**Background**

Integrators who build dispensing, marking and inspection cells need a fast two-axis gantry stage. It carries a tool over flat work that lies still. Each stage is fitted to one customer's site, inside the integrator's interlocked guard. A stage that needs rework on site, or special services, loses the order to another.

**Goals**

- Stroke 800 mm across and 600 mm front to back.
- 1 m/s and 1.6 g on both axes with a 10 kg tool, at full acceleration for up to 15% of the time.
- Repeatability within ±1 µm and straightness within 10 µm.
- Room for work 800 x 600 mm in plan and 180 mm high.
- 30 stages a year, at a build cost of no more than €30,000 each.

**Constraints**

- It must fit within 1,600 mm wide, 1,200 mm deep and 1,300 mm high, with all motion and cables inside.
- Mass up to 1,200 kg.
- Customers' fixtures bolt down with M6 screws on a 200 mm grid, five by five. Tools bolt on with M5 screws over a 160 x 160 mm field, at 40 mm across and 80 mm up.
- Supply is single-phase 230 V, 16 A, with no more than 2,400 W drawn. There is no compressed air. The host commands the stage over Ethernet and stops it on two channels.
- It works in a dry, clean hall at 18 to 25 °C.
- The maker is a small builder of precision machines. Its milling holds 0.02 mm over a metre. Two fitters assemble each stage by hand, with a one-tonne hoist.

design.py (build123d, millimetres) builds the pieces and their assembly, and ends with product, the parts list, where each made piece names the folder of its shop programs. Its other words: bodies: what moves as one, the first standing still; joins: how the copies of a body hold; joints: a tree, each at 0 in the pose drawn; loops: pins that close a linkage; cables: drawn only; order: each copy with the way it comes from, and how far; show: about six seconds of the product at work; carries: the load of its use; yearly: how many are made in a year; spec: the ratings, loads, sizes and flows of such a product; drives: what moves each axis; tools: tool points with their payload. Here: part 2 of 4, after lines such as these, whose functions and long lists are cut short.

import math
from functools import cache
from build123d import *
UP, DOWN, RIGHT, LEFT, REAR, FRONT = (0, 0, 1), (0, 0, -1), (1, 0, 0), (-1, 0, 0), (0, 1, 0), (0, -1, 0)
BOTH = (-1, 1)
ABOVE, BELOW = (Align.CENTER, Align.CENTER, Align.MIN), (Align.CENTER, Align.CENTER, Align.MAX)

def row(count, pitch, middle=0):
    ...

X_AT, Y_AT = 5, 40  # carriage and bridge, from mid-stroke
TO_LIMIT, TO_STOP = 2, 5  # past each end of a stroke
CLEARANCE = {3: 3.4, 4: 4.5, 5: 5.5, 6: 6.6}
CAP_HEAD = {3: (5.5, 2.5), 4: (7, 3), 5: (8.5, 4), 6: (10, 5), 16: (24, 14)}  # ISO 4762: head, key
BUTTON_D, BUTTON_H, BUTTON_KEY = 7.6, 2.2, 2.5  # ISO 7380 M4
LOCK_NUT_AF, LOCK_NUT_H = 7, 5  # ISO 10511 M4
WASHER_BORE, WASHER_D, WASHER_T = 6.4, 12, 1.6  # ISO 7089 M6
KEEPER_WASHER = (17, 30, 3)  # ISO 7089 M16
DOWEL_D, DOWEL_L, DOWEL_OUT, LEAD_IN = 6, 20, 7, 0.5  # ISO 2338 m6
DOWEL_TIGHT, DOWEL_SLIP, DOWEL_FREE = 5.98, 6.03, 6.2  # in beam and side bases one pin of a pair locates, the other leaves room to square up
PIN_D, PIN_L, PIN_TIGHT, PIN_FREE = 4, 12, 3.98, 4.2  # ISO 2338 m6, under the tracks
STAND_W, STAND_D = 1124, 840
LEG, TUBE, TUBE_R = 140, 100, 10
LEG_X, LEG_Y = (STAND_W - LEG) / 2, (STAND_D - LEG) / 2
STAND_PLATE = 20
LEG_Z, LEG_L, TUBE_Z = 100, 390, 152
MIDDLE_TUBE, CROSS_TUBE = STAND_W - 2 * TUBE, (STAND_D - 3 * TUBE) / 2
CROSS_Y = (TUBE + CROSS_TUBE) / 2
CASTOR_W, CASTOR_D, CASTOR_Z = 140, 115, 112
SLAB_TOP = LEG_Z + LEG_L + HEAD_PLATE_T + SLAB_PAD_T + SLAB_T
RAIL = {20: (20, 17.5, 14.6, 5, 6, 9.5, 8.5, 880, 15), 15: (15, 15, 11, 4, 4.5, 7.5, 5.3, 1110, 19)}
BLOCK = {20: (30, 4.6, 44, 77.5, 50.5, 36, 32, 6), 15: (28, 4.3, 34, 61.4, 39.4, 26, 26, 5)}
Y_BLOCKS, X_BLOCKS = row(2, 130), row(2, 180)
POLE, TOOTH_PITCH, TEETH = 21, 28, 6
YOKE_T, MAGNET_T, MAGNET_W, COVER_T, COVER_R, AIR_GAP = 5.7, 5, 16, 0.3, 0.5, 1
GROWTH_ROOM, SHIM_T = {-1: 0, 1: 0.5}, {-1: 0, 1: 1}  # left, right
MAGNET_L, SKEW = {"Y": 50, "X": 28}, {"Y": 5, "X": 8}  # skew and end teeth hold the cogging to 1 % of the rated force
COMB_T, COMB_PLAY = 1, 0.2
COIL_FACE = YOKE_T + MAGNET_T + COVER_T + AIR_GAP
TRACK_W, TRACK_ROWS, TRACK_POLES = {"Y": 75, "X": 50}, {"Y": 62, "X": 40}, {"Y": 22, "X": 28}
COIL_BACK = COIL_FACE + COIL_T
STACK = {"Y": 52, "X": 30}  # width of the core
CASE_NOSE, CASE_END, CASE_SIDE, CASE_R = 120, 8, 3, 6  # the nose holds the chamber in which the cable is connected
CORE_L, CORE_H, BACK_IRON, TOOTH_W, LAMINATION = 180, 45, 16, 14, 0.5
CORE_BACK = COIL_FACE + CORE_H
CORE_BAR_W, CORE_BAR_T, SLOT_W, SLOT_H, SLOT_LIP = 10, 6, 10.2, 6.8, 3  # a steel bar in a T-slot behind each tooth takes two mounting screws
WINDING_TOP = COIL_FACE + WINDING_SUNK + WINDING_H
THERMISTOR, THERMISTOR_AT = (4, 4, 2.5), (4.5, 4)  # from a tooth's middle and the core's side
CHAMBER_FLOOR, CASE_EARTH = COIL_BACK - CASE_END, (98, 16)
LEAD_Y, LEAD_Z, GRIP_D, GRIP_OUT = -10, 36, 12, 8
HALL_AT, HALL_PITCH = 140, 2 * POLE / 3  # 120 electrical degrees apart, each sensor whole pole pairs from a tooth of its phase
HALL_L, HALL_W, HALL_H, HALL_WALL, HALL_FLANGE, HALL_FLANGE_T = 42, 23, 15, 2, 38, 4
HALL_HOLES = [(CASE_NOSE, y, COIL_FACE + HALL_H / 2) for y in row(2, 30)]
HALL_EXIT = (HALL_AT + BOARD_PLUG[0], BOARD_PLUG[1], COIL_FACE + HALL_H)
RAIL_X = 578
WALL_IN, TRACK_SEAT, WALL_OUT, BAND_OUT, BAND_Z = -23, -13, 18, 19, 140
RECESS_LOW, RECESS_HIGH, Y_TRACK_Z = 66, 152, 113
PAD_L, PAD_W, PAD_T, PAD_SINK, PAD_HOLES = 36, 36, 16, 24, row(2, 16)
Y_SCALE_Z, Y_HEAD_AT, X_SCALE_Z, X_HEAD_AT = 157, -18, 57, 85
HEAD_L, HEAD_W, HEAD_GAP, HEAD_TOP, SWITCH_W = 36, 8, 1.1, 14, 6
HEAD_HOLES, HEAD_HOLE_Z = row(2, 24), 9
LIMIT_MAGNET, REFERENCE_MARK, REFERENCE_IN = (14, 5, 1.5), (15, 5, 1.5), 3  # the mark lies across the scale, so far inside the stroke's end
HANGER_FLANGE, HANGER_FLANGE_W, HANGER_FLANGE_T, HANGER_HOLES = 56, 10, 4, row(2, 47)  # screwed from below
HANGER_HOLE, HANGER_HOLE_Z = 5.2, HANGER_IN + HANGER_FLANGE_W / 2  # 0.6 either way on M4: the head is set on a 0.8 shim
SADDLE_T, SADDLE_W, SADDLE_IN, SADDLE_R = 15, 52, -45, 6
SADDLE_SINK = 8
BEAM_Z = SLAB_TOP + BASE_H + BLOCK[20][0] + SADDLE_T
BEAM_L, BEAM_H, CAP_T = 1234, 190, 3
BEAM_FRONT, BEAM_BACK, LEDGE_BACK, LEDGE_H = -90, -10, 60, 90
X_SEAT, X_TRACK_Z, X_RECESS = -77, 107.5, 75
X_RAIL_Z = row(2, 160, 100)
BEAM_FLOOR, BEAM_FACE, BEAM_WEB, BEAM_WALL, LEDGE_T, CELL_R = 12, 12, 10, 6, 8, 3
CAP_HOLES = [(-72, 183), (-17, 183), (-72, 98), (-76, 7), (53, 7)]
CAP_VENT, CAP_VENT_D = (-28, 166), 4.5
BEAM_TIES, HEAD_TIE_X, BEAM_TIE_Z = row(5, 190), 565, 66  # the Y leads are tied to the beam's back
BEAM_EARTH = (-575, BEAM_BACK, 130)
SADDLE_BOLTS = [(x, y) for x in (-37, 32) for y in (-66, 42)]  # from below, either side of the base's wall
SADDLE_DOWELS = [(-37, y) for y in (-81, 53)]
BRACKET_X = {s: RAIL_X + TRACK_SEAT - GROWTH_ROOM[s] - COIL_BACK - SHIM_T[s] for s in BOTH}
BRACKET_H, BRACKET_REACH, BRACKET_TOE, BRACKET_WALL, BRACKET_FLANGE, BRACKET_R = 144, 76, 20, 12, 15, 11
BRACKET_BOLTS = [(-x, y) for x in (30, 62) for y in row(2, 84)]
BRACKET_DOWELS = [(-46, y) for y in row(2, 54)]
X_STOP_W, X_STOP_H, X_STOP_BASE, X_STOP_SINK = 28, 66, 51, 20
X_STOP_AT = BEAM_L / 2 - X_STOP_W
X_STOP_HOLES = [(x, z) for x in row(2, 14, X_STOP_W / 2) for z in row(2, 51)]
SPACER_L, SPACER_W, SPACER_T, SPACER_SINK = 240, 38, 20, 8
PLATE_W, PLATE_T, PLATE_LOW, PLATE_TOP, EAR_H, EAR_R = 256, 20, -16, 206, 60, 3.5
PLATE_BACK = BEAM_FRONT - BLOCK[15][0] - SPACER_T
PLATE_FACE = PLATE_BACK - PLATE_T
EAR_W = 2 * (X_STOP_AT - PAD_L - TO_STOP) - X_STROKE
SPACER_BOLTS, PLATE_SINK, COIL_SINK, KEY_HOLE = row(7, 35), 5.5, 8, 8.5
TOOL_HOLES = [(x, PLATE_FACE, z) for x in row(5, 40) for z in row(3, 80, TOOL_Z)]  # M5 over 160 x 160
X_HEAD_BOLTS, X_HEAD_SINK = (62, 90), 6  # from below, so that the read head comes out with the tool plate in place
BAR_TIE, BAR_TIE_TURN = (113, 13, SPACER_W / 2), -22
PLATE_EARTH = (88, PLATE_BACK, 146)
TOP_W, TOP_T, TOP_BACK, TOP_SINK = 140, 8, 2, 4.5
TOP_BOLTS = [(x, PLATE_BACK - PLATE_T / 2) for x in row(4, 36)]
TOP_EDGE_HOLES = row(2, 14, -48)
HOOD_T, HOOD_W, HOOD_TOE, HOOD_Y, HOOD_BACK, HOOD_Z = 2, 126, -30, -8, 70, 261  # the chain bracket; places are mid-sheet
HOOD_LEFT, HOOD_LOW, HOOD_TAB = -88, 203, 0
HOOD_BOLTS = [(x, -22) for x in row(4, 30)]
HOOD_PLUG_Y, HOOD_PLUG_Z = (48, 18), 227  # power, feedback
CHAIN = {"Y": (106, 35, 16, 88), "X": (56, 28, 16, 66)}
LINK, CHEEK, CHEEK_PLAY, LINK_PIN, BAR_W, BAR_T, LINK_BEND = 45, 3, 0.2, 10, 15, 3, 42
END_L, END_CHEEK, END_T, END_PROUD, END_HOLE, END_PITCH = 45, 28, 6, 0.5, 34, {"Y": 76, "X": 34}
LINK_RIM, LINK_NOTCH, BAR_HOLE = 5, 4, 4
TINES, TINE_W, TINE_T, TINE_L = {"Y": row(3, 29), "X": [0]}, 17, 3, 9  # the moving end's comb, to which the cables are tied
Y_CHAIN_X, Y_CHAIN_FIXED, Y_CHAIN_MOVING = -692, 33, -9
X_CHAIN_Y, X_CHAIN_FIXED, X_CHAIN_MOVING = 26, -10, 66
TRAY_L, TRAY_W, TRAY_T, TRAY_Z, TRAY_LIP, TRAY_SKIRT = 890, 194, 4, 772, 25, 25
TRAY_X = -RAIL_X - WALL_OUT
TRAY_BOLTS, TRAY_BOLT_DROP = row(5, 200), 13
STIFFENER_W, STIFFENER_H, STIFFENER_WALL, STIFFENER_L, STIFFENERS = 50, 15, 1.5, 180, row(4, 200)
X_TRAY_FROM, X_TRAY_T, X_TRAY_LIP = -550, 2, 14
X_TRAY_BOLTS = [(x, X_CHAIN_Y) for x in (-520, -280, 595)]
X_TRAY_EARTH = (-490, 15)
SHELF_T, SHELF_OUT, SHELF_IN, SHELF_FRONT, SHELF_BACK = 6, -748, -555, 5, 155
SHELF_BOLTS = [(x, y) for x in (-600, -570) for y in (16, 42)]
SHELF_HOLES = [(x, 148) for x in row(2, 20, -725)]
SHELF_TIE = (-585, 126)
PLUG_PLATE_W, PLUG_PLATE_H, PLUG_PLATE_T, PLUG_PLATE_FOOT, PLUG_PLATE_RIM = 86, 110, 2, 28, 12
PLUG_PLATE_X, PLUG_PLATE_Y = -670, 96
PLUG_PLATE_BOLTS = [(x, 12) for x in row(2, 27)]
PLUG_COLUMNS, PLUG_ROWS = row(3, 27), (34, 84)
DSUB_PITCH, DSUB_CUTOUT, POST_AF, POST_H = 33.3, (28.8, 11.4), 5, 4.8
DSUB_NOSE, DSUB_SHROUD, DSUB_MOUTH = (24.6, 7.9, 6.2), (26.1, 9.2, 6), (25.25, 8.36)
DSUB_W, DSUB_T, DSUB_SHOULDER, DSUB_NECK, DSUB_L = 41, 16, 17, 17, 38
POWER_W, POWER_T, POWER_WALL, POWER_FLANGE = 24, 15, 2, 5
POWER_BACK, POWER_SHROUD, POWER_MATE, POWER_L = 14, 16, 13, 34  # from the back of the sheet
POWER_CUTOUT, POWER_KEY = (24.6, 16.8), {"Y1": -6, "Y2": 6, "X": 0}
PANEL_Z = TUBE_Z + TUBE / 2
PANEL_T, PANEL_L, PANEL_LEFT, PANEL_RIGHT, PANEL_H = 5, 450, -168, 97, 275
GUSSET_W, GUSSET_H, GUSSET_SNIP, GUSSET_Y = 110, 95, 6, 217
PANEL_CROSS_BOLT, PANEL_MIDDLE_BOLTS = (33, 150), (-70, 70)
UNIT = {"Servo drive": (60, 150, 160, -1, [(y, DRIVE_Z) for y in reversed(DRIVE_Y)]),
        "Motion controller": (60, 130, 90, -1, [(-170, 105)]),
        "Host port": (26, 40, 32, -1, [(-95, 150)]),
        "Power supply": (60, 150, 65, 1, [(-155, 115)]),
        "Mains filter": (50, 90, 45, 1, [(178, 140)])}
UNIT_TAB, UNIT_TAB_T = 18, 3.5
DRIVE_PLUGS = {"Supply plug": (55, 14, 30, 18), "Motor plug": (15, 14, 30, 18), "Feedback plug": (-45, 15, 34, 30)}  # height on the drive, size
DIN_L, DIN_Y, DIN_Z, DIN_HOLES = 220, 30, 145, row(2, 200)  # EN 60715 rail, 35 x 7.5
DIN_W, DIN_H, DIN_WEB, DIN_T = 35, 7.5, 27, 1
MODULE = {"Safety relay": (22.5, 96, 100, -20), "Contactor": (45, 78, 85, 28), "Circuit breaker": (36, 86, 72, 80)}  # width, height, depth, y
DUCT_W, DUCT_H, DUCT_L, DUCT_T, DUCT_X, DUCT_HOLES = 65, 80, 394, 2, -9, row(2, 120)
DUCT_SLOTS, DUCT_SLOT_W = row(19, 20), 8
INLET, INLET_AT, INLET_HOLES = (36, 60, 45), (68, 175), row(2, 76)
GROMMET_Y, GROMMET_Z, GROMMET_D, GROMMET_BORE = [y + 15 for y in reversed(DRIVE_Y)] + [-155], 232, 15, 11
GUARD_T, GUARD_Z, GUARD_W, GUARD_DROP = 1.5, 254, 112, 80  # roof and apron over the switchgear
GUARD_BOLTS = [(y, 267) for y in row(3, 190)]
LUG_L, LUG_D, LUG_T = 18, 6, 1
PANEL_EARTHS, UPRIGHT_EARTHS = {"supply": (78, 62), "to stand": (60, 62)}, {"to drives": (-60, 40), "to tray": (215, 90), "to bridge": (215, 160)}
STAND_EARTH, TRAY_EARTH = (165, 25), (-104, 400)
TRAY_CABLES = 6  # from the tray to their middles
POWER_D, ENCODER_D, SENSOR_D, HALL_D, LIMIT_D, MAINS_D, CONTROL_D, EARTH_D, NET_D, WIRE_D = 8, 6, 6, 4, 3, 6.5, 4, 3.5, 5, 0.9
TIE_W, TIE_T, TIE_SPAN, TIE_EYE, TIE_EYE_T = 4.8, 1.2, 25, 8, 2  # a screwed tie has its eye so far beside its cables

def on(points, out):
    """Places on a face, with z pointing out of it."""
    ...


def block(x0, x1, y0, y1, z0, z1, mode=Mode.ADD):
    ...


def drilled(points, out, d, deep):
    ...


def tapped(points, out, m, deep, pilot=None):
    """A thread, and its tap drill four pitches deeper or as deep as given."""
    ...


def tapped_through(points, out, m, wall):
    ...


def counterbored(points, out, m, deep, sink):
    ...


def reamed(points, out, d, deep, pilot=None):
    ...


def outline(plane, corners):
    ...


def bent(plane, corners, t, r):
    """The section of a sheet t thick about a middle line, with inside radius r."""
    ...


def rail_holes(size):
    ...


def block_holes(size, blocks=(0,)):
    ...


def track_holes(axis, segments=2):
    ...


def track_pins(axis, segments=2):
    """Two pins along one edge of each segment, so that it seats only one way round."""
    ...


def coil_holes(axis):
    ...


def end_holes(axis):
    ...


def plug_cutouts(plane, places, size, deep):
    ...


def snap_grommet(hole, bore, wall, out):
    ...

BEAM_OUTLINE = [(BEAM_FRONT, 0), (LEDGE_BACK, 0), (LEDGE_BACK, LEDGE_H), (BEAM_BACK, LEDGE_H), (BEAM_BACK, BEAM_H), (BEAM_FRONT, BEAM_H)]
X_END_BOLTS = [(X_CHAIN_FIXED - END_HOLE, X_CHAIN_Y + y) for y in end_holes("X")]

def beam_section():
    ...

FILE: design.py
def make_beam():
    def under(saddle, bracket):
        return [(s * (at + x), y, 0) for s in BOTH for at, holes in ((RAIL_X, saddle), (BRACKET_X[s], bracket)) for x, y in holes]

    with BuildPart() as beam:
        extrude(beam_section(), amount=BEAM_L / 2, both=True)
        tapped_through([(x, BEAM_FRONT, X_RAIL_Z[0]) for x in rail_holes(15)], FRONT, 4, BEAM_FACE)
        tapped([(x, BEAM_FRONT, X_RAIL_Z[1]) for x in rail_holes(15)], FRONT, 4, BEAM_FACE)
        tapped_through([(x, X_SEAT, X_TRACK_Z + z) for x, z in track_holes("X")], FRONT, 4, BEAM_WEB)
        reamed([(x, X_SEAT, X_TRACK_Z + z) for x, z in track_pins("X")], FRONT, PIN_TIGHT, BEAM_WEB)
        tapped_through([(s * (X_STOP_AT + x), X_SEAT, X_TRACK_Z + z) for s in BOTH for x, z in X_STOP_HOLES], FRONT, 5, BEAM_WEB)
        tapped_through(under(SADDLE_BOLTS, BRACKET_BOLTS), DOWN, 6, BEAM_FLOOR)
        reamed(under(SADDLE_DOWELS[:1], BRACKET_DOWELS[:1]), DOWN, DOWEL_SLIP, DOWEL_OUT + 1)
        drilled(under(SADDLE_DOWELS[1:], BRACKET_DOWELS[1:]), DOWN, DOWEL_FREE, DOWEL_OUT + 1)
        tapped_through([(x, y, LEDGE_H) for x, y in X_TRAY_BOLTS + X_END_BOLTS + SHELF_BOLTS + [X_TRAY_EARTH]], UP, 4, LEDGE_T)
        tapped_through([(x, LEDGE_BACK, BEAM_TIE_Z) for x in BEAM_TIES + row(2, 2 * HEAD_TIE_X)] + [BEAM_EARTH], REAR, 4, BEAM_WALL)
        for s in BOTH:
            tapped([(s * BEAM_L / 2, y, z) for y, z in CAP_HOLES], (s, 0, 0), 4, 9)
    return beam.part


def make_beam_cap():
    with BuildPart() as cap:
        with BuildSketch(Plane.YZ) as side:
            Polygon(*BEAM_OUTLINE, align=None)
            fillet(side.vertices(), 1.5)
            with Locations(*CAP_HOLES):
                Circle(CLEARANCE[4] / 2, mode=Mode.SUBTRACT)
            with Locations(CAP_VENT):
                Circle(CAP_VENT_D / 2, mode=Mode.SUBTRACT)
        extrude(amount=CAP_T / 2, both=True)
    return cap.part


def make_x_stop():
    nose = X_SEAT - PLATE_FACE
    with BuildPart() as stop:
        block(0, X_STOP_W, -X_STOP_BASE, 0, -X_STOP_H / 2, X_STOP_H / 2)
        block(0, X_STOP_W, -nose, 0, -PAD_W / 2, PAD_W / 2)
        counterbored([(x, -X_STOP_BASE, z) for x, z in X_STOP_HOLES], FRONT, 5, X_STOP_BASE, X_STOP_SINK)
        tapped([(0, PLATE_T / 2 - nose, z) for z in PAD_HOLES], LEFT, 4, 11)
    return stop.part


# ---- Carriage
def make_spacer_bar():
    with BuildPart() as bar:
        block(-SPACER_L / 2, SPACER_L / 2, 0, SPACER_T, -SPACER_W / 2, SPACER_W / 2)
        counterbored([(x, 0, z) for x, z in block_holes(15, X_BLOCKS)], FRONT, 4, SPACER_T, SPACER_SINK)
        tapped([(x, 0, 0) for x in SPACER_BOLTS], FRONT, 5, 13, SPACER_T)
        counterbored([(x, SPACER_T / 2, -SPACER_W / 2) for x in X_HEAD_BOLTS], DOWN, 4, SPACER_W, X_HEAD_SINK)
        tapped([BAR_TIE], UP, 4, 8)
        for s in BOTH:
            tapped([(s * SPACER_L / 2, SPACER_T / 2, 0)], (s, 0, 0), 3, 6)
    return bar.part


def make_tool_plate():
    with BuildPart() as plate:
        with BuildSketch(Plane.XZ.offset(-PLATE_BACK)) as face:
            with Locations((0, PLATE_LOW)):
                Rectangle(PLATE_W, PLATE_TOP - PLATE_LOW, align=(Align.CENTER, Align.MIN))
            with Locations((0, X_TRACK_Z)):  # the ears that meet the stop pads
                Rectangle(EAR_W, EAR_H)
            fillet([v for v in face.vertices() if abs(v.X) < PLATE_W / 2 + 1 and abs(v.Y - X_TRACK_Z) < EAR_H], EAR_R)
        extrude(amount=PLATE_T)
        counterbored([(x, PLATE_FACE, z) for x in SPACER_BOLTS for z in X_RAIL_Z], FRONT, 5, PLATE_T, PLATE_SINK)
        counterbored([(x, PLATE_FACE, X_TRACK_Z + z) for x, z in coil_holes("X")], FRONT, 5, PLATE_T, COIL_SINK)
        drilled([(x, PLATE_FACE, at + z) for at in X_RAIL_Z for x, z in block_holes(15, X_BLOCKS)], FRONT, KEY_HOLE, PLATE_T)  # a key's way to the block screws
        tapped(TOOL_HOLES, FRONT, 5, 12, PLATE_T)
        tapped([(x, y, PLATE_TOP) for x, y in TOP_BOLTS], UP, 4, 10)
        tapped([PLATE_EARTH], REAR, 4, 9)
    return plate.part


def make_top_plate():
    with BuildPart() as plate:
        block(-TOP_W / 2, TOP_W / 2, PLATE_FACE, TOP_BACK, 0, TOP_T)
        counterbored([(x, y, TOP_T) for x, y in TOP_BOLTS], UP, 4, TOP_T, TOP_SINK)
        tapped_through([(x, y, TOP_T) for x, y in HOOD_BOLTS], UP, 4, TOP_T)
        tapped([(-TOP_W / 2, y, TOP_T / 2) for y in TOP_EDGE_HOLES], LEFT, 3, 6)
    return plate.part


HOOD_END_BOLTS = [(X_CHAIN_MOVING - END_HOLE, X_CHAIN_Y + y, HOOD_Z + HOOD_T / 2) for y in end_holes("X")]


def make_chain_bracket():
    foot = PLATE_TOP + TOP_T + HOOD_T / 2
    with BuildPart() as bracket:
        extrude(bent(Plane.YZ, [(HOOD_TOE, foot), (HOOD_Y, foot), (HOOD_Y, HOOD_Z), (HOOD_BACK, HOOD_Z)], HOOD_T, HOOD_T), amount=HOOD_W / 2, both=True)
        extrude(bent(Plane.XZ.offset(-HOOD_TAB), [(HOOD_LEFT, HOOD_LOW), (HOOD_LEFT, HOOD_Z), (0, HOOD_Z)], HOOD_T, HOOD_T), amount=HOOD_BACK - HOOD_TAB, dir=REAR)
        for y, size in zip(HOOD_PLUG_Y, (POWER_CUTOUT, DSUB_CUTOUT)):
            plug_cutouts(Plane.YZ.offset(HOOD_LEFT), [(y, HOOD_PLUG_Z)], size, HOOD_T)
        drilled([(x, y, foot + HOOD_T / 2) for x, y in HOOD_BOLTS] + HOOD_END_BOLTS, UP, CLEARANCE[4], HOOD_T)
    return bracket.part


# ---- Cable chains: x along the chain, which curls toward +z
def chain_cheeks(axis, pin_x, way, reach, male, next_pin=False):
    """The two side plates round one pivot: inner ones with pins, or outer ones with eyes."""
    width, high = CHAIN[axis][:2]
    outside = width / 2 - (CHEEK + CHEEK_PLAY) * male
    with BuildSketch(Plane.XZ.offset(-outside), Plane.XZ.offset(outside - CHEEK)) as cheeks:
        with Locations((pin_x + way * reach / 2, 0)):
            Rectangle(reach, high)
        with Locations((pin_x, 0)):
            Circle(high / 2)
            if not male:
                Circle((LINK_PIN + CHEEK_PLAY) / 2, mode=Mode.SUBTRACT)
        if next_pin:
            with Locations((pin_x + way * LINK, 0)):
                Circle(high / 2 + 0.5, mode=Mode.SUBTRACT)
    extrude(cheeks.sketch, amount=CHEEK, dir=FRONT)
    if male:
        with Locations(*[at for s in BOTH for at in on([(pin_x, s * outside, 0)], (0, s, 0))]):
            Cylinder(LINK_PIN / 2, CHEEK - 0.5, align=ABOVE)


def chain_link(axis):
    width, high = CHAIN[axis][:2]
    inside = width / 2 - 2 * CHEEK - CHEEK_PLAY
    with BuildPart() as link:
        for s in BOTH:
            block(high / 2 + 1, LINK - high / 2 - 1, s * inside, s * width / 2, -high / 2, high / 2)
            block((LINK - BAR_W) / 2, (LINK + BAR_W) / 2, -inside, inside, s * (high / 2 - BAR_T), s * high / 2)
        chain_cheeks(axis, 0, 1, LINK - high / 4, False, True)
        chain_cheeks(axis, LINK, -1, LINK - high / 4, True, True)
        for s in BOTH:
            drilled([(0, s * width / 2, 0)], (0, s, 0), high - 2 * LINK_RIM, 0.5)
            drilled([(x, s * width / 2, high / 2 - LINK_NOTCH) for x in row(2, 2 * LINK_NOTCH, LINK / 2)], (0, s, 0), LINK_NOTCH, 1.5)
        drilled([(LINK / 2, 0, high / 2)], UP, BAR_HOLE, high)
    return link.part


def chain_end(axis, way, side):
    """An end link that reaches that way from its pivot, with its mounting plate on that side."""
    width, high = CHAIN[axis][:2]
    seat = high / 2 + END_PROUD
    with BuildPart() as end:
        block(way * (high / 2 + 1), way * END_L, -width / 2, width / 2, side * (seat - END_T), side * seat)
        for s in BOTH:
            block(way * (high / 2 + 1), way * END_CHEEK, s * (width / 2 - 2 * CHEEK - CHEEK_PLAY), s * width / 2, -high / 2, high / 2)
        chain_cheeks(axis, 0, way, END_CHEEK, way < 0)
        if way > 0:
            heel, bed = high / 2 + 1, POWER_D / 2 + 0.2
            for y in TINES[axis]:
                block(heel, heel + TINE_L / 2, y - TINE_W / 2, y + TINE_W / 2, side * bed, side * seat)
                block(heel - TINE_L, heel, y - TINE_W / 2, y + TINE_W / 2, side * bed, side * (bed + TINE_T))
        drilled([(way * END_HOLE, y, side * seat) for y in end_holes(axis)], (0, 0, side), CLEARANCE[4], END_T)
    return end.part


def make_y_chain_link():
    return chain_link("Y")


def make_x_chain_link():
    return chain_link("X")


def make_y_chain_fixed_end():
    return chain_end("Y", -1, -1)


def make_y_chain_moving_end():
    return chain_end("Y", 1, 1)


def make_x_chain_fixed_end():
    return chain_end("X", -1, -1)


def make_x_chain_moving_end():
    return chain_end("X", 1, -1)


# ---- Trays, shelf and plugs
def make_y_tray():
    t = TRAY_T / 2
    with BuildPart() as tray:
        extrude(bent(Plane.XZ, [(-t, -TRAY_SKIRT), (-t, -t), (t - TRAY_W, -t), (t - TRAY_W, TRAY_LIP)], TRAY_T, TRAY_T), amount=TRAY_L / 2, both=True)
        drilled([(0, y, -TRAY_BOLT_DROP) for y in TRAY_BOLTS], RIGHT, CLEARANCE[5], TRAY_T)
        tapped_through([(Y_CHAIN_X - TRAY_X + x, Y_CHAIN_FIXED + END_HOLE, 0) for x in end_holes("Y")] + [(*TRAY_EARTH, 0)], UP, 4, TRAY_T)
    return tray.part


def make_tray_stiffener():
    with BuildPart() as tube:
        with BuildSketch(Plane.YZ):
            RectangleRounded(STIFFENER_W, STIFFENER_H, STIFFENER_WALL + 0.5)
            RectangleRounded(STIFFENER_W - 2 * STIFFENER_WALL, STIFFENER_H - 2 * STIFFENER_WALL, 0.5, mode=Mode.SUBTRACT)
        extrude(amount=STIFFENER_L / 2, both=True)
    return tube.part


def make_x_tray():
    t = X_TRAY_T / 2
    section = bent(Plane.YZ.offset(X_TRAY_FROM), [(BEAM_BACK + 2, t), (LEDGE_BACK + t, t), (LEDGE_BACK + t, X_TRAY_LIP)], X_TRAY_T, X_TRAY_T)
    with BuildPart() as tray:
        extrude(section, amount=BEAM_L / 2 - X_TRAY_FROM, dir=RIGHT)
        drilled([(x, y, X_TRAY_T) for x, y in X_TRAY_BOLTS + X_END_BOLTS + [X_TRAY_EARTH]], UP, CLEARANCE[4], X_TRAY_T)
    return tray.part


def make_chain_shelf():
    with BuildPart() as shelf:
        with BuildSketch() as plan:
            with Locations((SHELF_OUT, SHELF_FRONT)):
                Rectangle(SHELF_IN - SHELF_OUT, SHELF_BACK - SHELF_FRONT, align=Align.MIN)
            fillet(plan.vertices(), 3)
        extrude(amount=SHELF_T)
        drilled([(x, y, SHELF_T) for x, y in SHELF_BOLTS], UP, CLEARANCE[4], SHELF_T)
        tapped_through([(Y_CHAIN_X + x, Y_CHAIN_MOVING + END_HOLE, SHELF_T) for x in end_holes("Y")], UP, 4, SHELF_T)
        tapped_through([(PLUG_PLATE_X + x, PLUG_PLATE_Y + y, SHELF_T) for x, y in PLUG_PLATE_BOLTS], UP, 4, SHELF_T)
        tapped_through([(x, y, SHELF_T) for x, y in SHELF_HOLES + [SHELF_TIE]], UP, 4, SHELF_T)
    return shelf.part


def make_plug_plate():
    t, side = PLUG_PLATE_T, (PLUG_PLATE_W - PLUG_PLATE_T) / 2
    rims = [(-side, PLUG_PLATE_RIM - t / 2), (-side, 0), (side, 0), (side, PLUG_PLATE_RIM - t / 2)]
    with BuildPart() as plate:
        extrude(bent(Plane.YZ, [(PLUG_PLATE_FOOT, t / 2), (0, t / 2), (0, PLUG_PLATE_H)], t, t), amount=side - 3 * t, both=True)
        extrude(bent(Plane.XY.offset(PLUG_PLATE_H), rims, t, t), amount=PLUG_PLATE_H - 4 * t, dir=DOWN)
        for z, size in zip(PLUG_ROWS, (POWER_CUTOUT, DSUB_CUTOUT)):
            plug_cutouts(Plane.XZ, [(x, z) for x in PLUG_COLUMNS], size, t)
        drilled([(x, y, t) for x, y in PLUG_PLATE_BOLTS], UP, CLEARANCE[4], t)
    return plate.part


PLUG_HOLES = [(x, 0, 0) for x in row(2, DSUB_PITCH)]


def dsub_hood(*shoulder):
    half = [(DSUB_W / 2, 0), *shoulder, (DSUB_NECK / 2, DSUB_L)]
    extrude(outline(Plane.XZ, half + [(-x, z) for x, z in reversed(half)]), amount=DSUB_T / 2, both=True)
    with Locations(*[(0, s * DSUB_T / 2, z) for s in BOTH for z in row(3, 5, 12)]):  # finger grips
        Box(22, 1.2, 2, mode=Mode.SUBTRACT)

def dsub_shell(length, width, deep, mode=Mode.ADD):
    """The D, with its flanks at 10 degrees, standing out of the flange."""
    r = width / 3
    with BuildSketch() as shell:
        Trapezoid(length - 2 * r, width - 2 * r, 80)
        offset(amount=r)
    extrude(shell.sketch, amount=-deep, mode=mode)


def make_dsub_plug():
    with BuildPart() as plug:
        dsub_hood((DSUB_W / 2, DSUB_SHOULDER))
        dsub_shell(*DSUB_SHROUD)
        dsub_shell(*DSUB_MOUTH, DSUB_SHROUD[2], Mode.SUBTRACT)
        drilled(PLUG_HOLES, DOWN, 3, 8)
    return plug.part


def make_dsub_socket():
    with BuildPart() as socket:
        dsub_hood((DSUB_W / 2, DSUB_SHOULDER), (13, DSUB_SHOULDER), (13, DSUB_L - 10))
        dsub_shell(*DSUB_NOSE)
        drilled(PLUG_HOLES, DOWN, CLEARANCE[3], DSUB_SHOULDER)
    return socket.part


def make_jack_post():
    with BuildPart() as post:
        with BuildSketch():
            RegularPolygon(POST_AF / 2, 6, major_radius=False, rotation=30)
        extrude(amount=POST_H)
        Cylinder(1.5, 8, align=BELOW)
        drilled([(0, 0, POST_H)], UP, 3, 4)
    return post.part


def power_plug(axis):
    """The motor's half: screwed behind the sheet, with its pins deep in a shroud. The contacts are left out"""
    mouth, side = (POWER_W - 2 * POWER_WALL, POWER_T - 2 * POWER_WALL), POWER_T / 2
    with BuildPart() as plug:
        block(-POWER_W / 2, POWER_W / 2, -side, side, -POWER_BACK, POWER_SHROUD)
        Box(DSUB_W, POWER_T, POWER_FLANGE, align=BELOW)
        with Locations((0, 0, POWER_SHROUD)):
            Box(*mouth, POWER_MATE, align=BELOW, mode=Mode.SUBTRACT)
            with Locations((POWER_KEY[axis], -mouth[1] / 2)):
                Box(2.4, 2.4, POWER_MATE, align=BELOW, mode=Mode.SUBTRACT)
        extrude(outline(Plane.YZ, [(side, POWER_SHROUD - 5), (side + 0.7, POWER_SHROUD - 5), (side, POWER_SHROUD - 2)]), amount=3, both=True)  # the latch's catch
        drilled(PLUG_HOLES, UP, 3, POWER_FLANGE)
    return plug.part


def power_socket(axis):
    """The drive's half, whose live contacts lie sunk in its nose."""
    nose, side = (POWER_W - 2 * POWER_WALL - 0.3, POWER_T - 2 * POWER_WALL - 0.3), POWER_T / 2
    latch = [(side, 15), (side + 2.2, 15), (side + 2.2, -8), (side + 1, -8), (side + 0.1, -5.1), (side + 1, -5.1), (side + 1, 12), (side, 12)]
    with BuildPart() as socket:
        Box(*nose, POWER_MATE - 0.5, align=BELOW)
        chamfer(socket.edges().group_by(Axis.Z)[0], LEAD_IN)
        with Locations((POWER_KEY[axis], -nose[1] / 2)):
            Box(2, 2.2, POWER_MATE - 1.5, align=BELOW)
        Box(POWER_W, POWER_T, POWER_L - POWER_SHROUD, align=ABOVE)
        extrude(outline(Plane.YZ, latch), amount=3, both=True)
    return socket.part


def make_y1_power_plug():
    return power_plug("Y1")


def make_y2_power_plug():
    return power_plug("Y2")


def make_x_power_plug():
    return power_plug("X")


def make_y1_power_socket():
    return power_socket("Y1")


def make_y2_power_socket():
    return power_socket("Y2")


def make_x_power_socket():
    return power_socket("X")


def cable_tie(width, high, mount=0):
    with BuildPart() as tie:
        with BuildSketch():
            RectangleRounded(width + 2 * TIE_T, high + 2 * TIE_T, 3 + TIE_T)
            with Locations((0, high / 2 + 3)):
                Rectangle(7, 6)
            RectangleRounded(width, high, 3, mode=Mode.SUBTRACT)
        extrude(amount=TIE_W / 2, both=True)
        if mount:
            block(-14, 14, -mount, -high / 2, -14, 14)
    return tie.part


def screwed_tie(width, high):
    """A tie with a screw eye in its head: the eye at the origin, the cables along x beside it."""
    with BuildPart() as tie:
        block(-4.5, 4.5, -4.5, TIE_EYE + 3, 0, TIE_EYE_T)
        with BuildSketch(Plane.YZ):
            with Locations((TIE_EYE + width / 2, TIE_T + high / 2)):
                RectangleRounded(width + 2 * TIE_T, high + 2 * TIE_T, 3 + TIE_T)
        extrude(amount=TIE_W / 2, both=True)
        with BuildSketch(Plane.YZ):
            with Locations((TIE_EYE + width / 2, TIE_T + high / 2)):
                RectangleRounded(width, high, 3)
        extrude(amount=TIE_W, both=True, mode=Mode.SUBTRACT)
        Hole(CLEARANCE[4] / 2)
    return tie.part


def make_shelf_tie():
    return screwed_tie(TIE_SPAN, 3 * (POWER_D + 0.4))


def make_lead_tie():
    return screwed_tie(TIE_SPAN, POWER_D + 0.4)


def make_head_tie():
    return screwed_tie(ENCODER_D + LIMIT_D + 0.4, ENCODER_D + 0.4)


def make_chain_tie():
    return cable_tie(TIE_SPAN, POWER_D + 0.4 + TINE_T)


def make_bundle_tie():
    return cable_tie(26, 28)


def make_y_tray_tie():
    return cable_tie(2 * TINES["Y"][-1] + TIE_SPAN, POWER_D + 0.4, TRAY_CABLES)


def make_x_tray_tie():
    return cable_tie(TIE_SPAN, POWER_D + 0.4, TRAY_CABLES)


# ---- Electrical panel
def unit_holes(name):
    return row(2, UNIT[name][1] + UNIT_TAB + 2)


PANEL_BOLTS = [(PANEL_CROSS_BOLT[0], s * PANEL_CROSS_BOLT[1], PANEL_T) for s in BOTH] + [(x, 0, PANEL_T) for x in PANEL_MIDDLE_BOLTS]
DUCT_BOLTS = [(DUCT_X, y) for y in DUCT_HOLES]
INLET_BOLTS = [(INLET_AT[0], INLET_AT[1] + y) for y in INLET_HOLES]


def make_electrical_panel():
    t = PANEL_T / 2
    upright = [(y, z + dz) for name, unit in UNIT.items() for y, z in unit[4] for dz in unit_holes(name)] + [(DIN_Y + y, DIN_Z) for y in DIN_HOLES]
    with BuildPart() as panel:
        extrude(bent(Plane.XZ, [(PANEL_RIGHT, t), (PANEL_LEFT + t, t), (PANEL_LEFT + t, PANEL_H)], PANEL_T, PANEL_T), amount=PANEL_L / 2, both=True)
        drilled(PANEL_BOLTS, UP, CLEARANCE[6], PANEL_T)
        tapped_through([(x, y, PANEL_T) for x, y in [*DUCT_BOLTS, *INLET_BOLTS, *PANEL_EARTHS.values()]], UP, 4, PANEL_T)
        tapped_through([(PANEL_LEFT, y, z) for y, z in [*upright, *GUARD_BOLTS, *UPRIGHT_EARTHS.values()]], LEFT, 4, PANEL_T)
        drilled([(PANEL_LEFT, y, GROMMET_Z) for y in GROMMET_Y], LEFT, GROMMET_D, PANEL_T)
    return panel.part


def make_switchgear_guard():
    t = GUARD_T / 2
    with BuildPart() as guard:
        extrude(bent(Plane.XZ, [(t, PANEL_H), (t, GUARD_Z), (GUARD_W, GUARD_Z), (GUARD_W, GUARD_Z - GUARD_DROP)], GUARD_T, GUARD_T), amount=PANEL_L / 2, both=True)
        drilled([(0, y, z) for y, z in GUARD_BOLTS], LEFT, CLEARANCE[4], GUARD_T)
    return guard.part


def make_grommet():
    return snap_grommet(GROMMET_D, GROMMET_BORE, PANEL_T, 4)


def make_panel_gusset():
    with BuildPart() as gusset:
        corners = [(GUSSET_SNIP, 0), (GUSSET_W, 0), (GUSSET_W, GUSSET_SNIP), (GUSSET_SNIP, GUSSET_H), (0, GUSSET_H), (0, GUSSET_SNIP)]
        extrude(outline(Plane.XZ, corners), amount=PANEL_T / 2, both=True)
    return gusset.part


def unit_case(name, vents):
    """A unit with a tab above and below: y up, z out of the panel."""
    w, h, deep = UNIT[name][:3]
    with BuildPart() as unit:
        Box(w, h, deep, align=ABOVE)
        chamfer(unit.edges().group_by(Axis.Z)[-1], 1.5)
        Box(w, h + 2 * UNIT_TAB, UNIT_TAB_T, align=ABOVE)
        drilled([(0, y, UNIT_TAB_T) for y in unit_holes(name)], UP, CLEARANCE[4], UNIT_TAB_T)
        if vents:
            with Locations(*[(s * w / 2, y, deep / 2) for s in BOTH for y in row(vents, 9)]):
                Box(6, 4, deep * 0.6, mode=Mode.SUBTRACT)
    return unit.part


def make_servo_drive():
    return unit_case("Servo drive", 14)


def make_motion_controller():
    return unit_case("Motion controller", 12)


def make_host_port():
    case = unit_case("Host port", 0)
    with BuildPart() as port:
        add(case)
        with Locations((0, 0, UNIT["Host port"][2])):  # RJ45 to IEC 60603-7
            Box(11.9, 6.9, 14, align=BELOW, mode=Mode.SUBTRACT)
            with Locations((0, -4.5)):
                Box(6.2, 4, 14, align=BELOW, mode=Mode.SUBTRACT)
    return port.part


def make_power_supply():
    return unit_case("Power supply", 14)


def make_mains_filter():
    return unit_case("Mains filter", 0)


def drive_plug(name):
    with BuildPart() as plug:
        Box(*DRIVE_PLUGS[name][1:], align=ABOVE)
        chamfer(plug.edges().group_by(Axis.Z)[-1], 2)
    return plug.part


def make_supply_plug():
    return drive_plug("Supply plug")


def make_motor_plug():
    return drive_plug("Motor plug")


def make_feedback_plug():
    return drive_plug("Feedback plug")


def make_din_rail():
    half = [(DIN_WEB / 2, 0), (DIN_WEB / 2, DIN_H - DIN_T), (DIN_W / 2, DIN_H - DIN_T), (DIN_W / 2, DIN_H), (DIN_WEB / 2 - DIN_T, DIN_H), (DIN_WEB / 2 - DIN_T, DIN_T)]
    with BuildPart() as rail:
        extrude(outline(Plane.YZ, half + [(-y, z) for y, z in reversed(half)]), amount=DIN_L / 2, both=True)
        drilled([(x, 0, DIN_T) for x in DIN_HOLES], UP, CLEARANCE[4], DIN_T)
    return rail.part


def din_module(name):
    w, h, deep, _ = MODULE[name]
    with BuildPart() as module:
        block(-w / 2, w / 2, -h / 2, h / 2, DIN_H - 3, deep - 15)
        block(-w / 2, w / 2, -22.5, 22.5, DIN_H, deep)
        block(-w / 2, w / 2, -DIN_W / 2, DIN_W / 2, DIN_H - DIN_T, DIN_H, Mode.SUBTRACT)  # the clip round the rail's lips
        block(-w / 2, w / 2, 0.7 - DIN_W / 2, DIN_W / 2 - 0.7, 0, DIN_H, Mode.SUBTRACT)
        drilled([(x, y, deep - 15) for x in row(int(w // 11), 11) for y in row(2, h - 16)], UP, 6, 4)  # terminal screws
    return module.part


def make_safety_relay():
    return din_module("Safety relay")


def make_contactor():
    return din_module("Contactor")


def make_circuit_breaker():
    return din_module("Circuit breaker")


def make_wiring_duct():
    with BuildPart() as duct:
        Box(DUCT_W, DUCT_L, DUCT_H, align=ABOVE)
        block(DUCT_T - DUCT_W / 2, DUCT_W / 2 - DUCT_T, -DUCT_L, DUCT_L, DUCT_T, DUCT_H, Mode.SUBTRACT)
        with Locations(*[(0, y, 14) for y in DUCT_SLOTS]):
            Box(DUCT_W, DUCT_SLOT_W, DUCT_H, align=ABOVE, mode=Mode.SUBTRACT)
        drilled([(0, y, DUCT_T) for y in DUCT_HOLES], UP, CLEARANCE[4], DUCT_T)
    return duct.part


def make_duct_lid():
    with BuildPart() as lid:
        block(-DUCT_W / 2 - DUCT_T, DUCT_W / 2 + DUCT_T, -DUCT_L / 2, DUCT_L / 2, DUCT_H - 8, DUCT_H + DUCT_T)
        Box(DUCT_W, DUCT_L, DUCT_H, align=ABOVE, mode=Mode.SUBTRACT)
    return lid.part


def make_host_connector():
    w, length, h = INLET
    with BuildPart() as housing:
        with BuildSketch():
            RectangleRounded(w, length, 4)
        extrude(amount=h)
        Box(w, 2 * INLET_HOLES[1] + 12, UNIT_TAB_T, align=ABOVE)
        block(3 - w / 2, w / 2 - 3, 3 - length / 2, length / 2 - 3, h - 10, h, Mode.SUBTRACT)
        with Locations(*[(x, y, h - 10) for x in row(2, 12) for y in row(5, 9)]):
            Cylinder(1.25, 8, align=ABOVE)
        drilled([(0, y, UNIT_TAB_T) for y in INLET_HOLES], UP, CLEARANCE[4], UNIT_TAB_T)
    return housing.part


def make_earth_lug():
    with BuildPart() as lug:
        Cylinder(4.5, LUG_T, align=ABOVE)
        block(-2.5, 2.5, 0, LUG_L - 2, 0, LUG_T)
        with Locations(*on([(0, LUG_L, LUG_D / 2)], REAR)):
            Cylinder(LUG_D / 2 - 0.2, LUG_L / 2, align=BELOW)
        Hole(CLEARANCE[4] / 2)
    return lug.part


# ---- Fasteners
def hex_socket(top, key, deep):
    with BuildSketch(Plane.XY.offset(top)) as hexagon:
        RegularPolygon(key / 2, 6, major_radius=False)
    extrude(hexagon.sketch, amount=-deep, mode=Mode.SUBTRACT)


def make_cap_screw(m, length):
    head, key = CAP_HEAD[m]
    with BuildPart() as screw:
        Cylinder(head / 2, m, align=ABOVE)
        Cylinder(m / 2, length, align=BELOW)
        ends = screw.edges().filter_by(GeomType.CIRCLE).sort_by(Axis.Z)
        chamfer([ends[0], ends[-1]], m / 10)
        hex_socket(m, key, m * 0.55)
    return screw.part


def make_button_screw(m, length):
    with BuildPart() as screw:
        with BuildSketch(Plane.XZ):
            with BuildLine():
                Polyline((1.6, BUTTON_H), (0, BUTTON_H), (0, -length), (m / 2 - 0.4, -length), (m / 2, 0.4 - length), (m / 2, 0), (BUTTON_D / 2, 0), (BUTTON_D / 2, 0.3))
                RadiusArc((1.6, BUTTON_H), (BUTTON_D / 2, 0.3), 4.5)
            make_face()
        revolve(axis=Axis.Z)
        hex_socket(BUTTON_H, BUTTON_KEY, 1.4)
    return screw.part


def make_lock_nut():
    with BuildPart() as nut:
        with BuildSketch():
            RegularPolygon(LOCK_NUT_AF / 2, 6, major_radius=False)
            Circle(2, mode=Mode.SUBTRACT)
        extrude(amount=LOCK_NUT_H)
    return nut.part


def plain_washer(bore, d, t):
    with BuildPart() as washer:
        Cylinder(d / 2, t, align=ABOVE)
        Hole(bore / 2)
    return washer.part


def make_washer():
    return plain_washer(WASHER_BORE, WASHER_D, WASHER_T)


def make_keeper_washer():
    return plain_washer(*KEEPER_WASHER)


def parallel_pin(d, length):
    with BuildPart() as pin:
        Cylinder(d / 2, length, align=ABOVE)
        chamfer(pin.edges().filter_by(GeomType.CIRCLE), d / 10)
    return pin.part


def make_dowel():
    return parallel_pin(DOWEL_D, DOWEL_L)


def make_track_pin():
    return parallel_pin(PIN_D, PIN_L)


# ---- How a cable chain lies: flat in its tray, round its bend, and in a shallow bow to the moving end
def root(f, low, high):
    for _ in range(32):
        mid = (low + high) / 2
        low, high = (low, mid) if f(mid) > 0 else (mid, high)
    return mid


PIN_H = {axis: CHAIN[axis][1] / 2 + END_PROUD for axis in "XY"}
CHAIN_FRAME = {"Y": Plane((Y_CHAIN_X, Y_CHAIN_FIXED, TRAY_Z + PIN_H["Y"]), FRONT, UP),
               "X": Plane((X_CHAIN_FIXED, Y_AT + X_CHAIN_Y, BEAM_Z + LEDGE_H + X_TRAY_T + PIN_H["X"]), RIGHT, UP)}
CHAIN_END = {"Y": Vector(Y_CHAIN_X, Y_AT + Y_CHAIN_MOVING, BEAM_Z + LEDGE_H + SHELF_T + PIN_H["Y"]),
             "X": Vector(X_AT + X_CHAIN_MOVING, Y_AT + X_CHAIN_Y, BEAM_Z + HOOD_Z - HOOD_T / 2 - PIN_H["X"])}
WAY = {"Y": REAR, "X": RIGHT}
CARRIER, MOVER = {"Y": "frame", "X": "bridge"}, {"Y": "bridge", "X": "carriage"}


@cache
def chain_pose(axis, moved=0):
    """The pivots (along, up) and each link's heading, with the axis moved so far."""
    links, r = CHAIN[axis][2:]
    end, _, high = CHAIN_FRAME[axis].to_local_coords(CHAIN_END[axis] + Vector(WAY[axis]) * moved)

    def lay(centre):
        bow = 2 * math.atan2(high - 2 * r, centre - end)
        wide = r + (high - 2 * r) / (1 - math.cos(bow))
        bend_ends = centre + r * (math.pi - bow)
        whole = bend_ends + wide * bow

        def point(s):
            if s < centre:
                return s, 0
            if s < bend_ends:
                return centre + r * math.sin((s - centre) / r), r - r * math.cos((s - centre) / r)
            if s < whole:
                return end + wide * math.sin((whole - s) / wide), high - wide + wide * math.cos((whole - s) / wide)
            return end + whole - s, high

        run, pivots = 0, [(0, 0)]
        for _ in range(links):
            run = root(lambda s: math.dist(point(s), pivots[-1]) - LINK, run, run + 2 * LINK)
            pivots.append(point(run))
        return pivots, whole - run

    pins = lay(root(lambda centre: lay(centre)[1], max(end, 0), links * LINK))[0]
    return pins, [math.degrees(math.atan2(abs(b[1] - a[1]), b[0] - a[0])) for a, b in zip(pins, pins[1:])]


def chain_bends(axis, moved=0):
    headings = chain_pose(axis, moved)[1]
    return [b - a for a, b in zip([0] + headings, headings)]


def link_places(axis):
    return [CHAIN_FRAME[axis].location * Location((x, 0, z), (0, -heading, 0)) for (x, z), heading in zip(*chain_pose(axis))]


# ---- Assembly: each step places its copies, gives them to a body and takes its turn in the order
AT, BODIES, JOINS, ORDER, LUGS = {}, {"frame": [], "bridge": [], "carriage": []}, [], [], {}
HERE = Location()
BRIDGE = Pos(0, Y_AT, BEAM_Z)
CARRIAGE = BRIDGE * Pos(X_AT, 0, 0)
LEDGE = BRIDGE * Pos(0, 0, LEDGE_H)
PLUG_PLATE = LEDGE * Pos(PLUG_PLATE_X, PLUG_PLATE_Y, SHELF_T)
ON_BAR = Pos(0, PLATE_BACK, X_RAIL_Z[1]) * Location(BAR_TIE, (0, 0, BAR_TIE_TURN))
PANEL = Pos(0, 0, PANEL_Z)
SIDE = {s: Location((s * RAIL_X, 0, SLAB_TOP), (0, 0, 90 - 90 * s)) for s in BOTH}
Y_NAME = {-1: "Y1", 1: "Y2"}


def frame(origin, x, z):
    return Plane(origin, x, z).location


def spot(place, *point):
    return (place * Pos(*point)).position


def way_of(place, way=UP):
    return [round(v, 6) for v in spot(place, *way) - place.position]


def y_motor(s, y):
    return frame((s * (RAIL_X + TRACK_SEAT - GROWTH_ROOM[s]), y, SLAB_TOP + Y_TRACK_Z), REAR, (-s, 0, 0))


def x_motor(x):
    return BRIDGE * frame((x, X_SEAT, X_TRACK_Z), RIGHT, FRONT)


def y_encoder(s, y):
    return frame((s * (RAIL_X + BAND_OUT), y + Y_HEAD_AT, SLAB_TOP + Y_SCALE_Z), (0, -s, 0), (s, 0, 0))


def x_encoder(x):
    return BRIDGE * frame((x + X_HEAD_AT, BEAM_FRONT, X_SCALE_Z), RIGHT, FRONT)


class Bench:
    """Something that is built up in steps: the machine itself, or a named group that is built aside."""

    def __init__(self, name, body):
        self.name, self.body, self.steps = name, body, [] if name else ORDER

    def place(self, piece, at, body=None):
        AT.setdefault(piece, []).append(at)
        copy = f"{piece}-{len(AT[piece])}"
        BODIES.setdefault(body or self.body, []).append(copy)
        return copy

    def put(self, piece, at, way=None, travel=60, body=None, join=None, in_place=None):
        copy = self.place(piece, at, body)
        self.steps.append({"put": [copy], "in_place": in_place} if in_place else {"put": [copy], "from": way or way_of(at), "travel": travel})
        if join:
            JOINS.extend([copy, other, join[0]] for other in join[1:])
        return copy

    def put_all(self, piece, places, travel=60, body=None, join=None):
        copies = [self.place(piece, at, body) for at in places]
        self.steps.append({"put": copies, "from": way_of(places[0]), "travel": travel})
        if join:
            JOINS.extend([copy, join[1], join[0]] for copy in copies)
        return copies

    def screws(self, size, at, points, out, body=None, kind="Cap", then=None):
        self.put_all(f"{kind} screw {size}", [at * p for p in on(points, out)], int(size.split("x")[1]) + 10, body)
        if then:
            self.reached_from(then)

    def reached_from(self, *sideways):
        """The last step's pieces come in sideways before they go straight home."""
        step = self.steps[-1]
        travel = step.pop("travel")
        step["path"] = [[travel * v for v in step.pop("from")], *map(list, sideways)]

    def fit(self, group, way, travel=100):
        ORDER.append({"group": group.name, "steps": group.steps})
        self.steps.append({"put": ["@" + group.name], "from": way, "travel": travel})


def fit_track(bench, name, axis, at, carrier):
    """The tracks go in after the coils: each segment is screwed down while the coil stands over the other half."""
    # Magnets lie north and south in turn; the epoxy that fills round them is left out
    riders = [copy for body, copies in BODIES.items() if body == "carriage" or (axis == "Y" and body != "frame") for copy in copies]
    for k, x in enumerate(row(2, TRACK_POLES[axis] * POLE)):
        track, seat = Bench(f"{name} track {k + 1}", bench.body), at * Pos(x, 0, 0)
        yoke = track.put(f"{axis} yoke", seat)
        track.put(f"{axis} magnet comb", seat * Pos(0, 0, YOKE_T), travel=20, join=("glue", yoke))
        magnets = track.put_all(f"{axis} magnet", [seat * Location((m, 0, YOKE_T), (0, 0, SKEW[axis])) for m in row(TRACK_POLES[axis], POLE)], 20, join=("glue", yoke))
        track.put(f"{axis} track cover", seat, travel=20, join=("glue", *magnets))
        bench.put_all("Track pin", [seat * Pos(*p, -PIN_L / 2) for p in track_pins(axis, 1)], 20, join=("press", carrier))
        pins = bench.steps[-1]
        bench.fit(track, way_of(at), 50)
        bench.screws("M4x16", seat, [(*p, YOKE_T + COMB_T) for p in track_holes(axis, 1)], UP, kind="Button")
        for step in [pins, *bench.steps[-2:]]:
            step["aside"] = dict.fromkeys(riders, [-x * v for v in way_of(at, RIGHT)])


def fit_rail(bench, axis, size, at):
    _, high, _, m, _, _, sink, _, _ = RAIL[size]
    rail = bench.put(f"{axis} rail", at)
    bench.screws(f"M{m}x20", at, [(x, 0, high - sink) for x in rail_holes(size)], UP)
    bench.put_all(f"{axis} rail cap", [at * Pos(x, 0, high) for x in rail_holes(size)], 10, join=("press", rail))


def fit_scale(bench, axis, at, stroke, carrier, home=1):
    beside = (HEAD_W + SWITCH_W) / 2
    bench.put(f"{axis} scale", at, travel=20, join=("glue", carrier))
    bench.put_all("Limit magnet", [at * Pos(x, beside, 0) for x in row(2, stroke + 2 * TO_LIMIT + LIMIT_MAGNET[0])], 20, join=("glue", carrier))
    bench.put("Reference mark", at * Pos(home * (stroke / 2 - REFERENCE_IN), -beside, 0), travel=20, join=("glue", carrier))


def fit_head(bench, at):
    bench.put("Read head", at, way_of(at, REAR))
    bench.put("Limit switch", at, way_of(at, REAR))
    bench.screws("M3x20", at, [(x, HEAD_W / 2 + SWITCH_W, HEAD_HOLE_Z) for x in HEAD_HOLES], REAR)


def fit_lug(bench, name, at, screw="M4x8"):
    """An earth wire's ring terminal, on bare metal and a screw of its own."""
    bench.put("Earth lug", at, travel=20)
    bench.screws(screw, at, [(0, 0, LUG_T)], UP, kind="Button")
    LUGS[name] = spot(at, 0, LUG_L, LUG_D / 2)


def fit_tie(bench, piece, at, body=None):
    bench.put(piece, at, travel=20, body=body)
    bench.screws("M4x8", at, [(0, 0, TIE_EYE_T)], UP, body, "Button")


def fit_pad(bench, at):
    bench.put("Stop pad", at)
    bench.screws("M4x20", at, [(x, 0, PAD_L - PAD_SINK) for x in PAD_HOLES], UP)


def fit_plugs(bench, axis, power, feedback, sheet):
    """The motor's halves, with pins, are screwed behind the sheet; the drive's live halves are sockets."""
    front = [(x, y, sheet / 2) for x, y, _ in PLUG_HOLES]
    plug = bench.put(f"{axis} power plug", power * Pos(0, 0, -sheet / 2), way_of(power, DOWN), 25)
    bench.screws("M3x6", power, front, UP)
    bench.put(f"{axis} power socket", power * Pos(0, 0, POWER_SHROUD - sheet / 2), travel=20, join=("snap", plug))
    bench.put("Dsub plug", feedback * Rot(0, 180, 0) * Pos(0, 0, sheet / 2), travel=15)
    bench.put_all("Jack post", [feedback * Pos(*p) for p in front], 15)
    bench.put("Dsub socket", feedback * Pos(0, 0, sheet / 2 + POST_H), travel=15)
    bench.screws("M3x20", feedback * Pos(0, 0, POST_H + DSUB_SHOULDER), front, UP)


def thermistors(axis):
    """One on a winding of each phase."""
    return [(x + THERMISTOR_AT[0], STACK[axis] / 2 + THERMISTOR_AT[1], WINDING_TOP) for x in row(TEETH, TOOTH_PITCH)[3:]]


def coil_unit(name, axis, at):
    """Bond the stack on its bars, slip the windings on, connect them in the case and pot it with the threads plugged"""
    core, unit = Bench(f"{name} core", MOVER[axis]), Bench(f"{name} coil unit", MOVER[axis])
    sheets = []
    for y in row(round(STACK[axis] / LAMINATION), LAMINATION):
        sheets.append(core.put("Core lamination", at * Pos(0, y, 0), way_of(at, REAR), 5, join=("glue", *sheets[-1:])))
    windings = []
    for x in row(TEETH, TOOTH_PITCH):
        core.put(f"{axis} core bar", at * Pos(x, 0, CORE_BACK - SLOT_LIP), way_of(at, REAR))
        windings.append(core.put(f"{axis} winding", at * Pos(x, 0, 0), way_of(at, DOWN), 40))
    for place, winding in zip(thermistors(axis), windings[3:]):
        core.put("Thermistor", at * Pos(*place), travel=20, join=("glue", winding))
    case = unit.put(f"{axis} coil case", at)
    fit_lug(unit, name, at * frame((*CASE_EARTH, CHAMBER_FLOOR), RIGHT, DOWN))
    unit.fit(core, way_of(at, DOWN), 50)
    unit.put("Cord grip", at * on([(CASE_NOSE, LEAD_Y, LEAD_Z)], RIGHT)[0], travel=20, join=("snap", case))
    JOINS.extend([sheet, case, "glue"] for sheet in (sheets[0], sheets[-1]))
    unit.put(f"{axis} potting", at, in_place="poured", join=("glue", case, *windings))
    hall = Bench(f"{name} Hall unit", MOVER[axis])
    housing = hall.put("Hall housing", at * Pos(CASE_NOSE, 0, COIL_FACE))
    hall.put("Hall board", at * Pos(HALL_AT, 0, COIL_FACE + HALL_WALL), way_of(at, LEFT), join=("glue", housing))
    hall.put("Hall grip", at * Pos(*HALL_EXIT), travel=20, join=("snap", housing))
    unit.fit(hall, way_of(at, RIGHT), 30)
    unit.screws("M3x10", at * Pos(HALL_FLANGE_T, 0, 0), HALL_HOLES, RIGHT)
    return unit


def cable_chain(axis):
    chain, at = Bench(f"{axis} chain", CARRIER[axis]), CHAIN_FRAME[axis].location
    chain.put(f"{axis} chain fixed end", at)
    for k, place in enumerate(link_places(axis)):
        chain.put(f"{axis} chain link", place, body=f"{axis} link {k + 1}", in_place="opened")
    x, z = chain_pose(axis)[0][-1]
    chain.put(f"{axis} chain moving end", at * Location((x, 0, z), (0, 180, 0)), body=MOVER[axis], in_place="opened")
    return chain


def leg_head(sx, sy):
    """The top of a leg, turned so that the keeper's corner points inward."""
    return frame((sx * LEG_X, sy * LEG_Y, LEG_Z + LEG_L), (sx + sy, sy - sx, 0), UP)


def welded_stand():
    # MIG fillet and butt welds all round, ground flush outside; the weld metal is left out
    stand, legs, longs, sides = Bench("stand", "frame"), {}, {}, {}
    middle = stand.put("Middle tube", Pos(0, 0, TUBE_Z))
    for s in BOTH:
        cross = stand.put("Cross tube", Location((0, s * CROSS_Y, TUBE_Z), (0, 0, 90 * s)), (0, s, 0), join=("weld", middle))
        longs[s] = stand.put("Long tube", Pos(0, s * (STAND_D - TUBE) / 2, TUBE_Z), (0, s, 0), join=("weld", cross))
        sides[s] = stand.put("Side tube", Location((s * (STAND_W - TUBE) / 2, 0, TUBE_Z), (0, 0, 90)), (s, 0, 0), join=("weld", middle))
    for sx, sy in CORNERS:
        at = Pos(sx * LEG_X, sy * LEG_Y, LEG_Z)
        legs[sx, sy] = stand.put("Leg", at * Pos(0, 0, LEG_L / 2), (sx, sy, 0), join=("weld", longs[sy], sides[sx]))
        stand.put("Foot plate", at * Pos(0, 0, -STAND_PLATE), DOWN, join=("weld", legs[sx, sy]))
        stand.put("Head plate", leg_head(sx, sy), join=("weld", legs[sx, sy]))
        corner = (sx * MIDDLE_TUBE / 2, sy * (STAND_D / 2 - TUBE), CASTOR_Z + STAND_PLATE * (sx != sy))
        stand.put("Castor plate", frame(corner, (sx, 0, 0), (0, 0, sx * sy)), UP, 120, join=("weld", longs[sy], sides[sx]))
    return stand


def upright(side, y, z):
    """A place on the panel's left or right face."""
    return PANEL * frame((PANEL_LEFT + PANEL_T * (side > 0), y, z), (0, side, 0), (side, 0, 0))

def wired_panel():
    panel = Bench("panel", "frame")
    sheet = panel.put("Electrical panel", PANEL)
    for s in BOTH:  # TIG stitch welds
        panel.put("Panel gusset", PANEL * Pos(PANEL_LEFT + PANEL_T, s * GUSSET_Y, PANEL_T), (1, 0, 1), join=("weld", sheet))
    for name, (_, _, deep, side, places) in UNIT.items():
        for y, z in places:
            at = upright(side, y, z)
            panel.put(name, at)
            panel.screws("M4x8", at, [(0, v, UNIT_TAB_T) for v in unit_holes(name)], UP)
            if name == "Servo drive":
                for plug, size in DRIVE_PLUGS.items():
                    panel.put(plug, at * Pos(0, size[0], deep))
    at = upright(1, DIN_Y, DIN_Z)
    rail = panel.put("DIN rail", at)
    panel.screws("M4x5", at, [(x, 0, DIN_T) for x in DIN_HOLES], UP, kind="Button")
    for name, size in reversed(MODULE.items()):
        panel.put(name, upright(1, size[3], DIN_Z), join=("snap", rail))
    panel.put("Wiring duct", PANEL * Pos(DUCT_X, 0, PANEL_T))
    panel.screws("M4x6", PANEL, [(x, y, PANEL_T + DUCT_T) for x, y in DUCT_BOLTS], UP, kind="Button")
    panel.put("Duct lid", PANEL * Pos(DUCT_X, 0, PANEL_T))
    panel.put("Host connector", PANEL * Pos(*INLET_AT, PANEL_T))
    panel.screws("M4x8", PANEL, [(x, y, PANEL_T + UNIT_TAB_T) for x, y in INLET_BOLTS], UP)
    panel.put_all("Grommet", [upright(-1, y, GROMMET_Z) for y in GROMMET_Y], 20, join=("snap", sheet))
    seats = {name: PANEL * Pos(*p, PANEL_T) for name, p in PANEL_EARTHS.items()} | {name: upright(-1, *p) for name, p in UPRIGHT_EARTHS.items()}
    for name, seat in seats.items():
        fit_lug(panel, name, seat * Rot(0, 0, 0 if name in ("supply", "to drives") else 180), "M4x5")
    return panel


def fit_saddle(machine, s):
    """The blocks go onto their rail first and are tightened there, pushed against the saddle's shoulder. The head is then set to its scale."""
    at = BRIDGE * Pos(s * RAIL_X, 0, 0)
    for y in Y_BLOCKS:
        runner = at * frame((0, y, -SADDLE_T - BLOCK[20][0]), (0, y, 0), UP)
        machine.put("Y block", runner, way_of(runner, RIGHT), 500, "bridge")
    saddle = Bench(f"{Y_NAME[s]} saddle", "bridge")
    plate = saddle.put("Right saddle" if s > 0 else "Left saddle", at)
    saddle.put_all("Dowel", [at * Pos(s * x, y, DOWEL_OUT - DOWEL_L) for x, y in SADDLE_DOWELS], join=("press", plate))
    machine.fit(saddle, UP)
    machine.screws("M5x12", at, [(x, y, -SADDLE_SINK) for y, x in block_holes(20, Y_BLOCKS)], UP, "bridge")
    head = Bench(f"{Y_NAME[s]} head", "bridge")
    head.put("Y head bracket", y_encoder(s, Y_AT))
    fit_head(head, y_encoder(s, Y_AT))
    machine.fit(head, (s, 0, 0))
    machine.screws("M4x12", at, [(s * (BAND_OUT + HANGER_HOLE_Z), Y_HEAD_AT + y, -SADDLE_T - HANGER_FLANGE_T) for y in HANGER_HOLES], DOWN, "bridge")


def fit_motor_bracket(bridge, s):
    motor, at = Bench(f"{Y_NAME[s]} motor", "bridge"), BRIDGE * Location((s * BRACKET_X[s], 0, 0), (0, 0, 90 - 90 * s))
    bracket = motor.put("Motor bracket", at)
    motor.put_all("Dowel", [at * Pos(x, y, DOWEL_OUT - DOWEL_L) for x, y in BRACKET_DOWELS], join=("press", bracket))
    bridge.fit(motor, DOWN)
    bridge.screws("M6x25", at, [(x, y, -BRACKET_FLANGE) for x, y in BRACKET_BOLTS], DOWN)


def fit_y_drive(machine, s, base):
    machine.fit(coil_unit(Y_NAME[s], "Y", y_motor(s, Y_AT)), REAR, 250)
    machine.screws("M5x25", y_motor(s, Y_AT), [(x, y, COIL_BACK + SHIM_T[s] + BRACKET_WALL) for x, y in coil_holes("Y")], UP, "bridge", then=(-s * BRACKET_REACH, 0, 0))
    if SHIM_T[s]:  # gauged cold to the bare track seat; the coil's screws stand a turn slack while it goes in
        machine.put("Gap shim", y_motor(s, Y_AT) * Pos(0, 0, COIL_BACK), FRONT, 250, "bridge")
    fit_track(machine, Y_NAME[s], "Y", SIDE[s] * frame((TRACK_SEAT, 0, Y_TRACK_Z), REAR, LEFT), base)
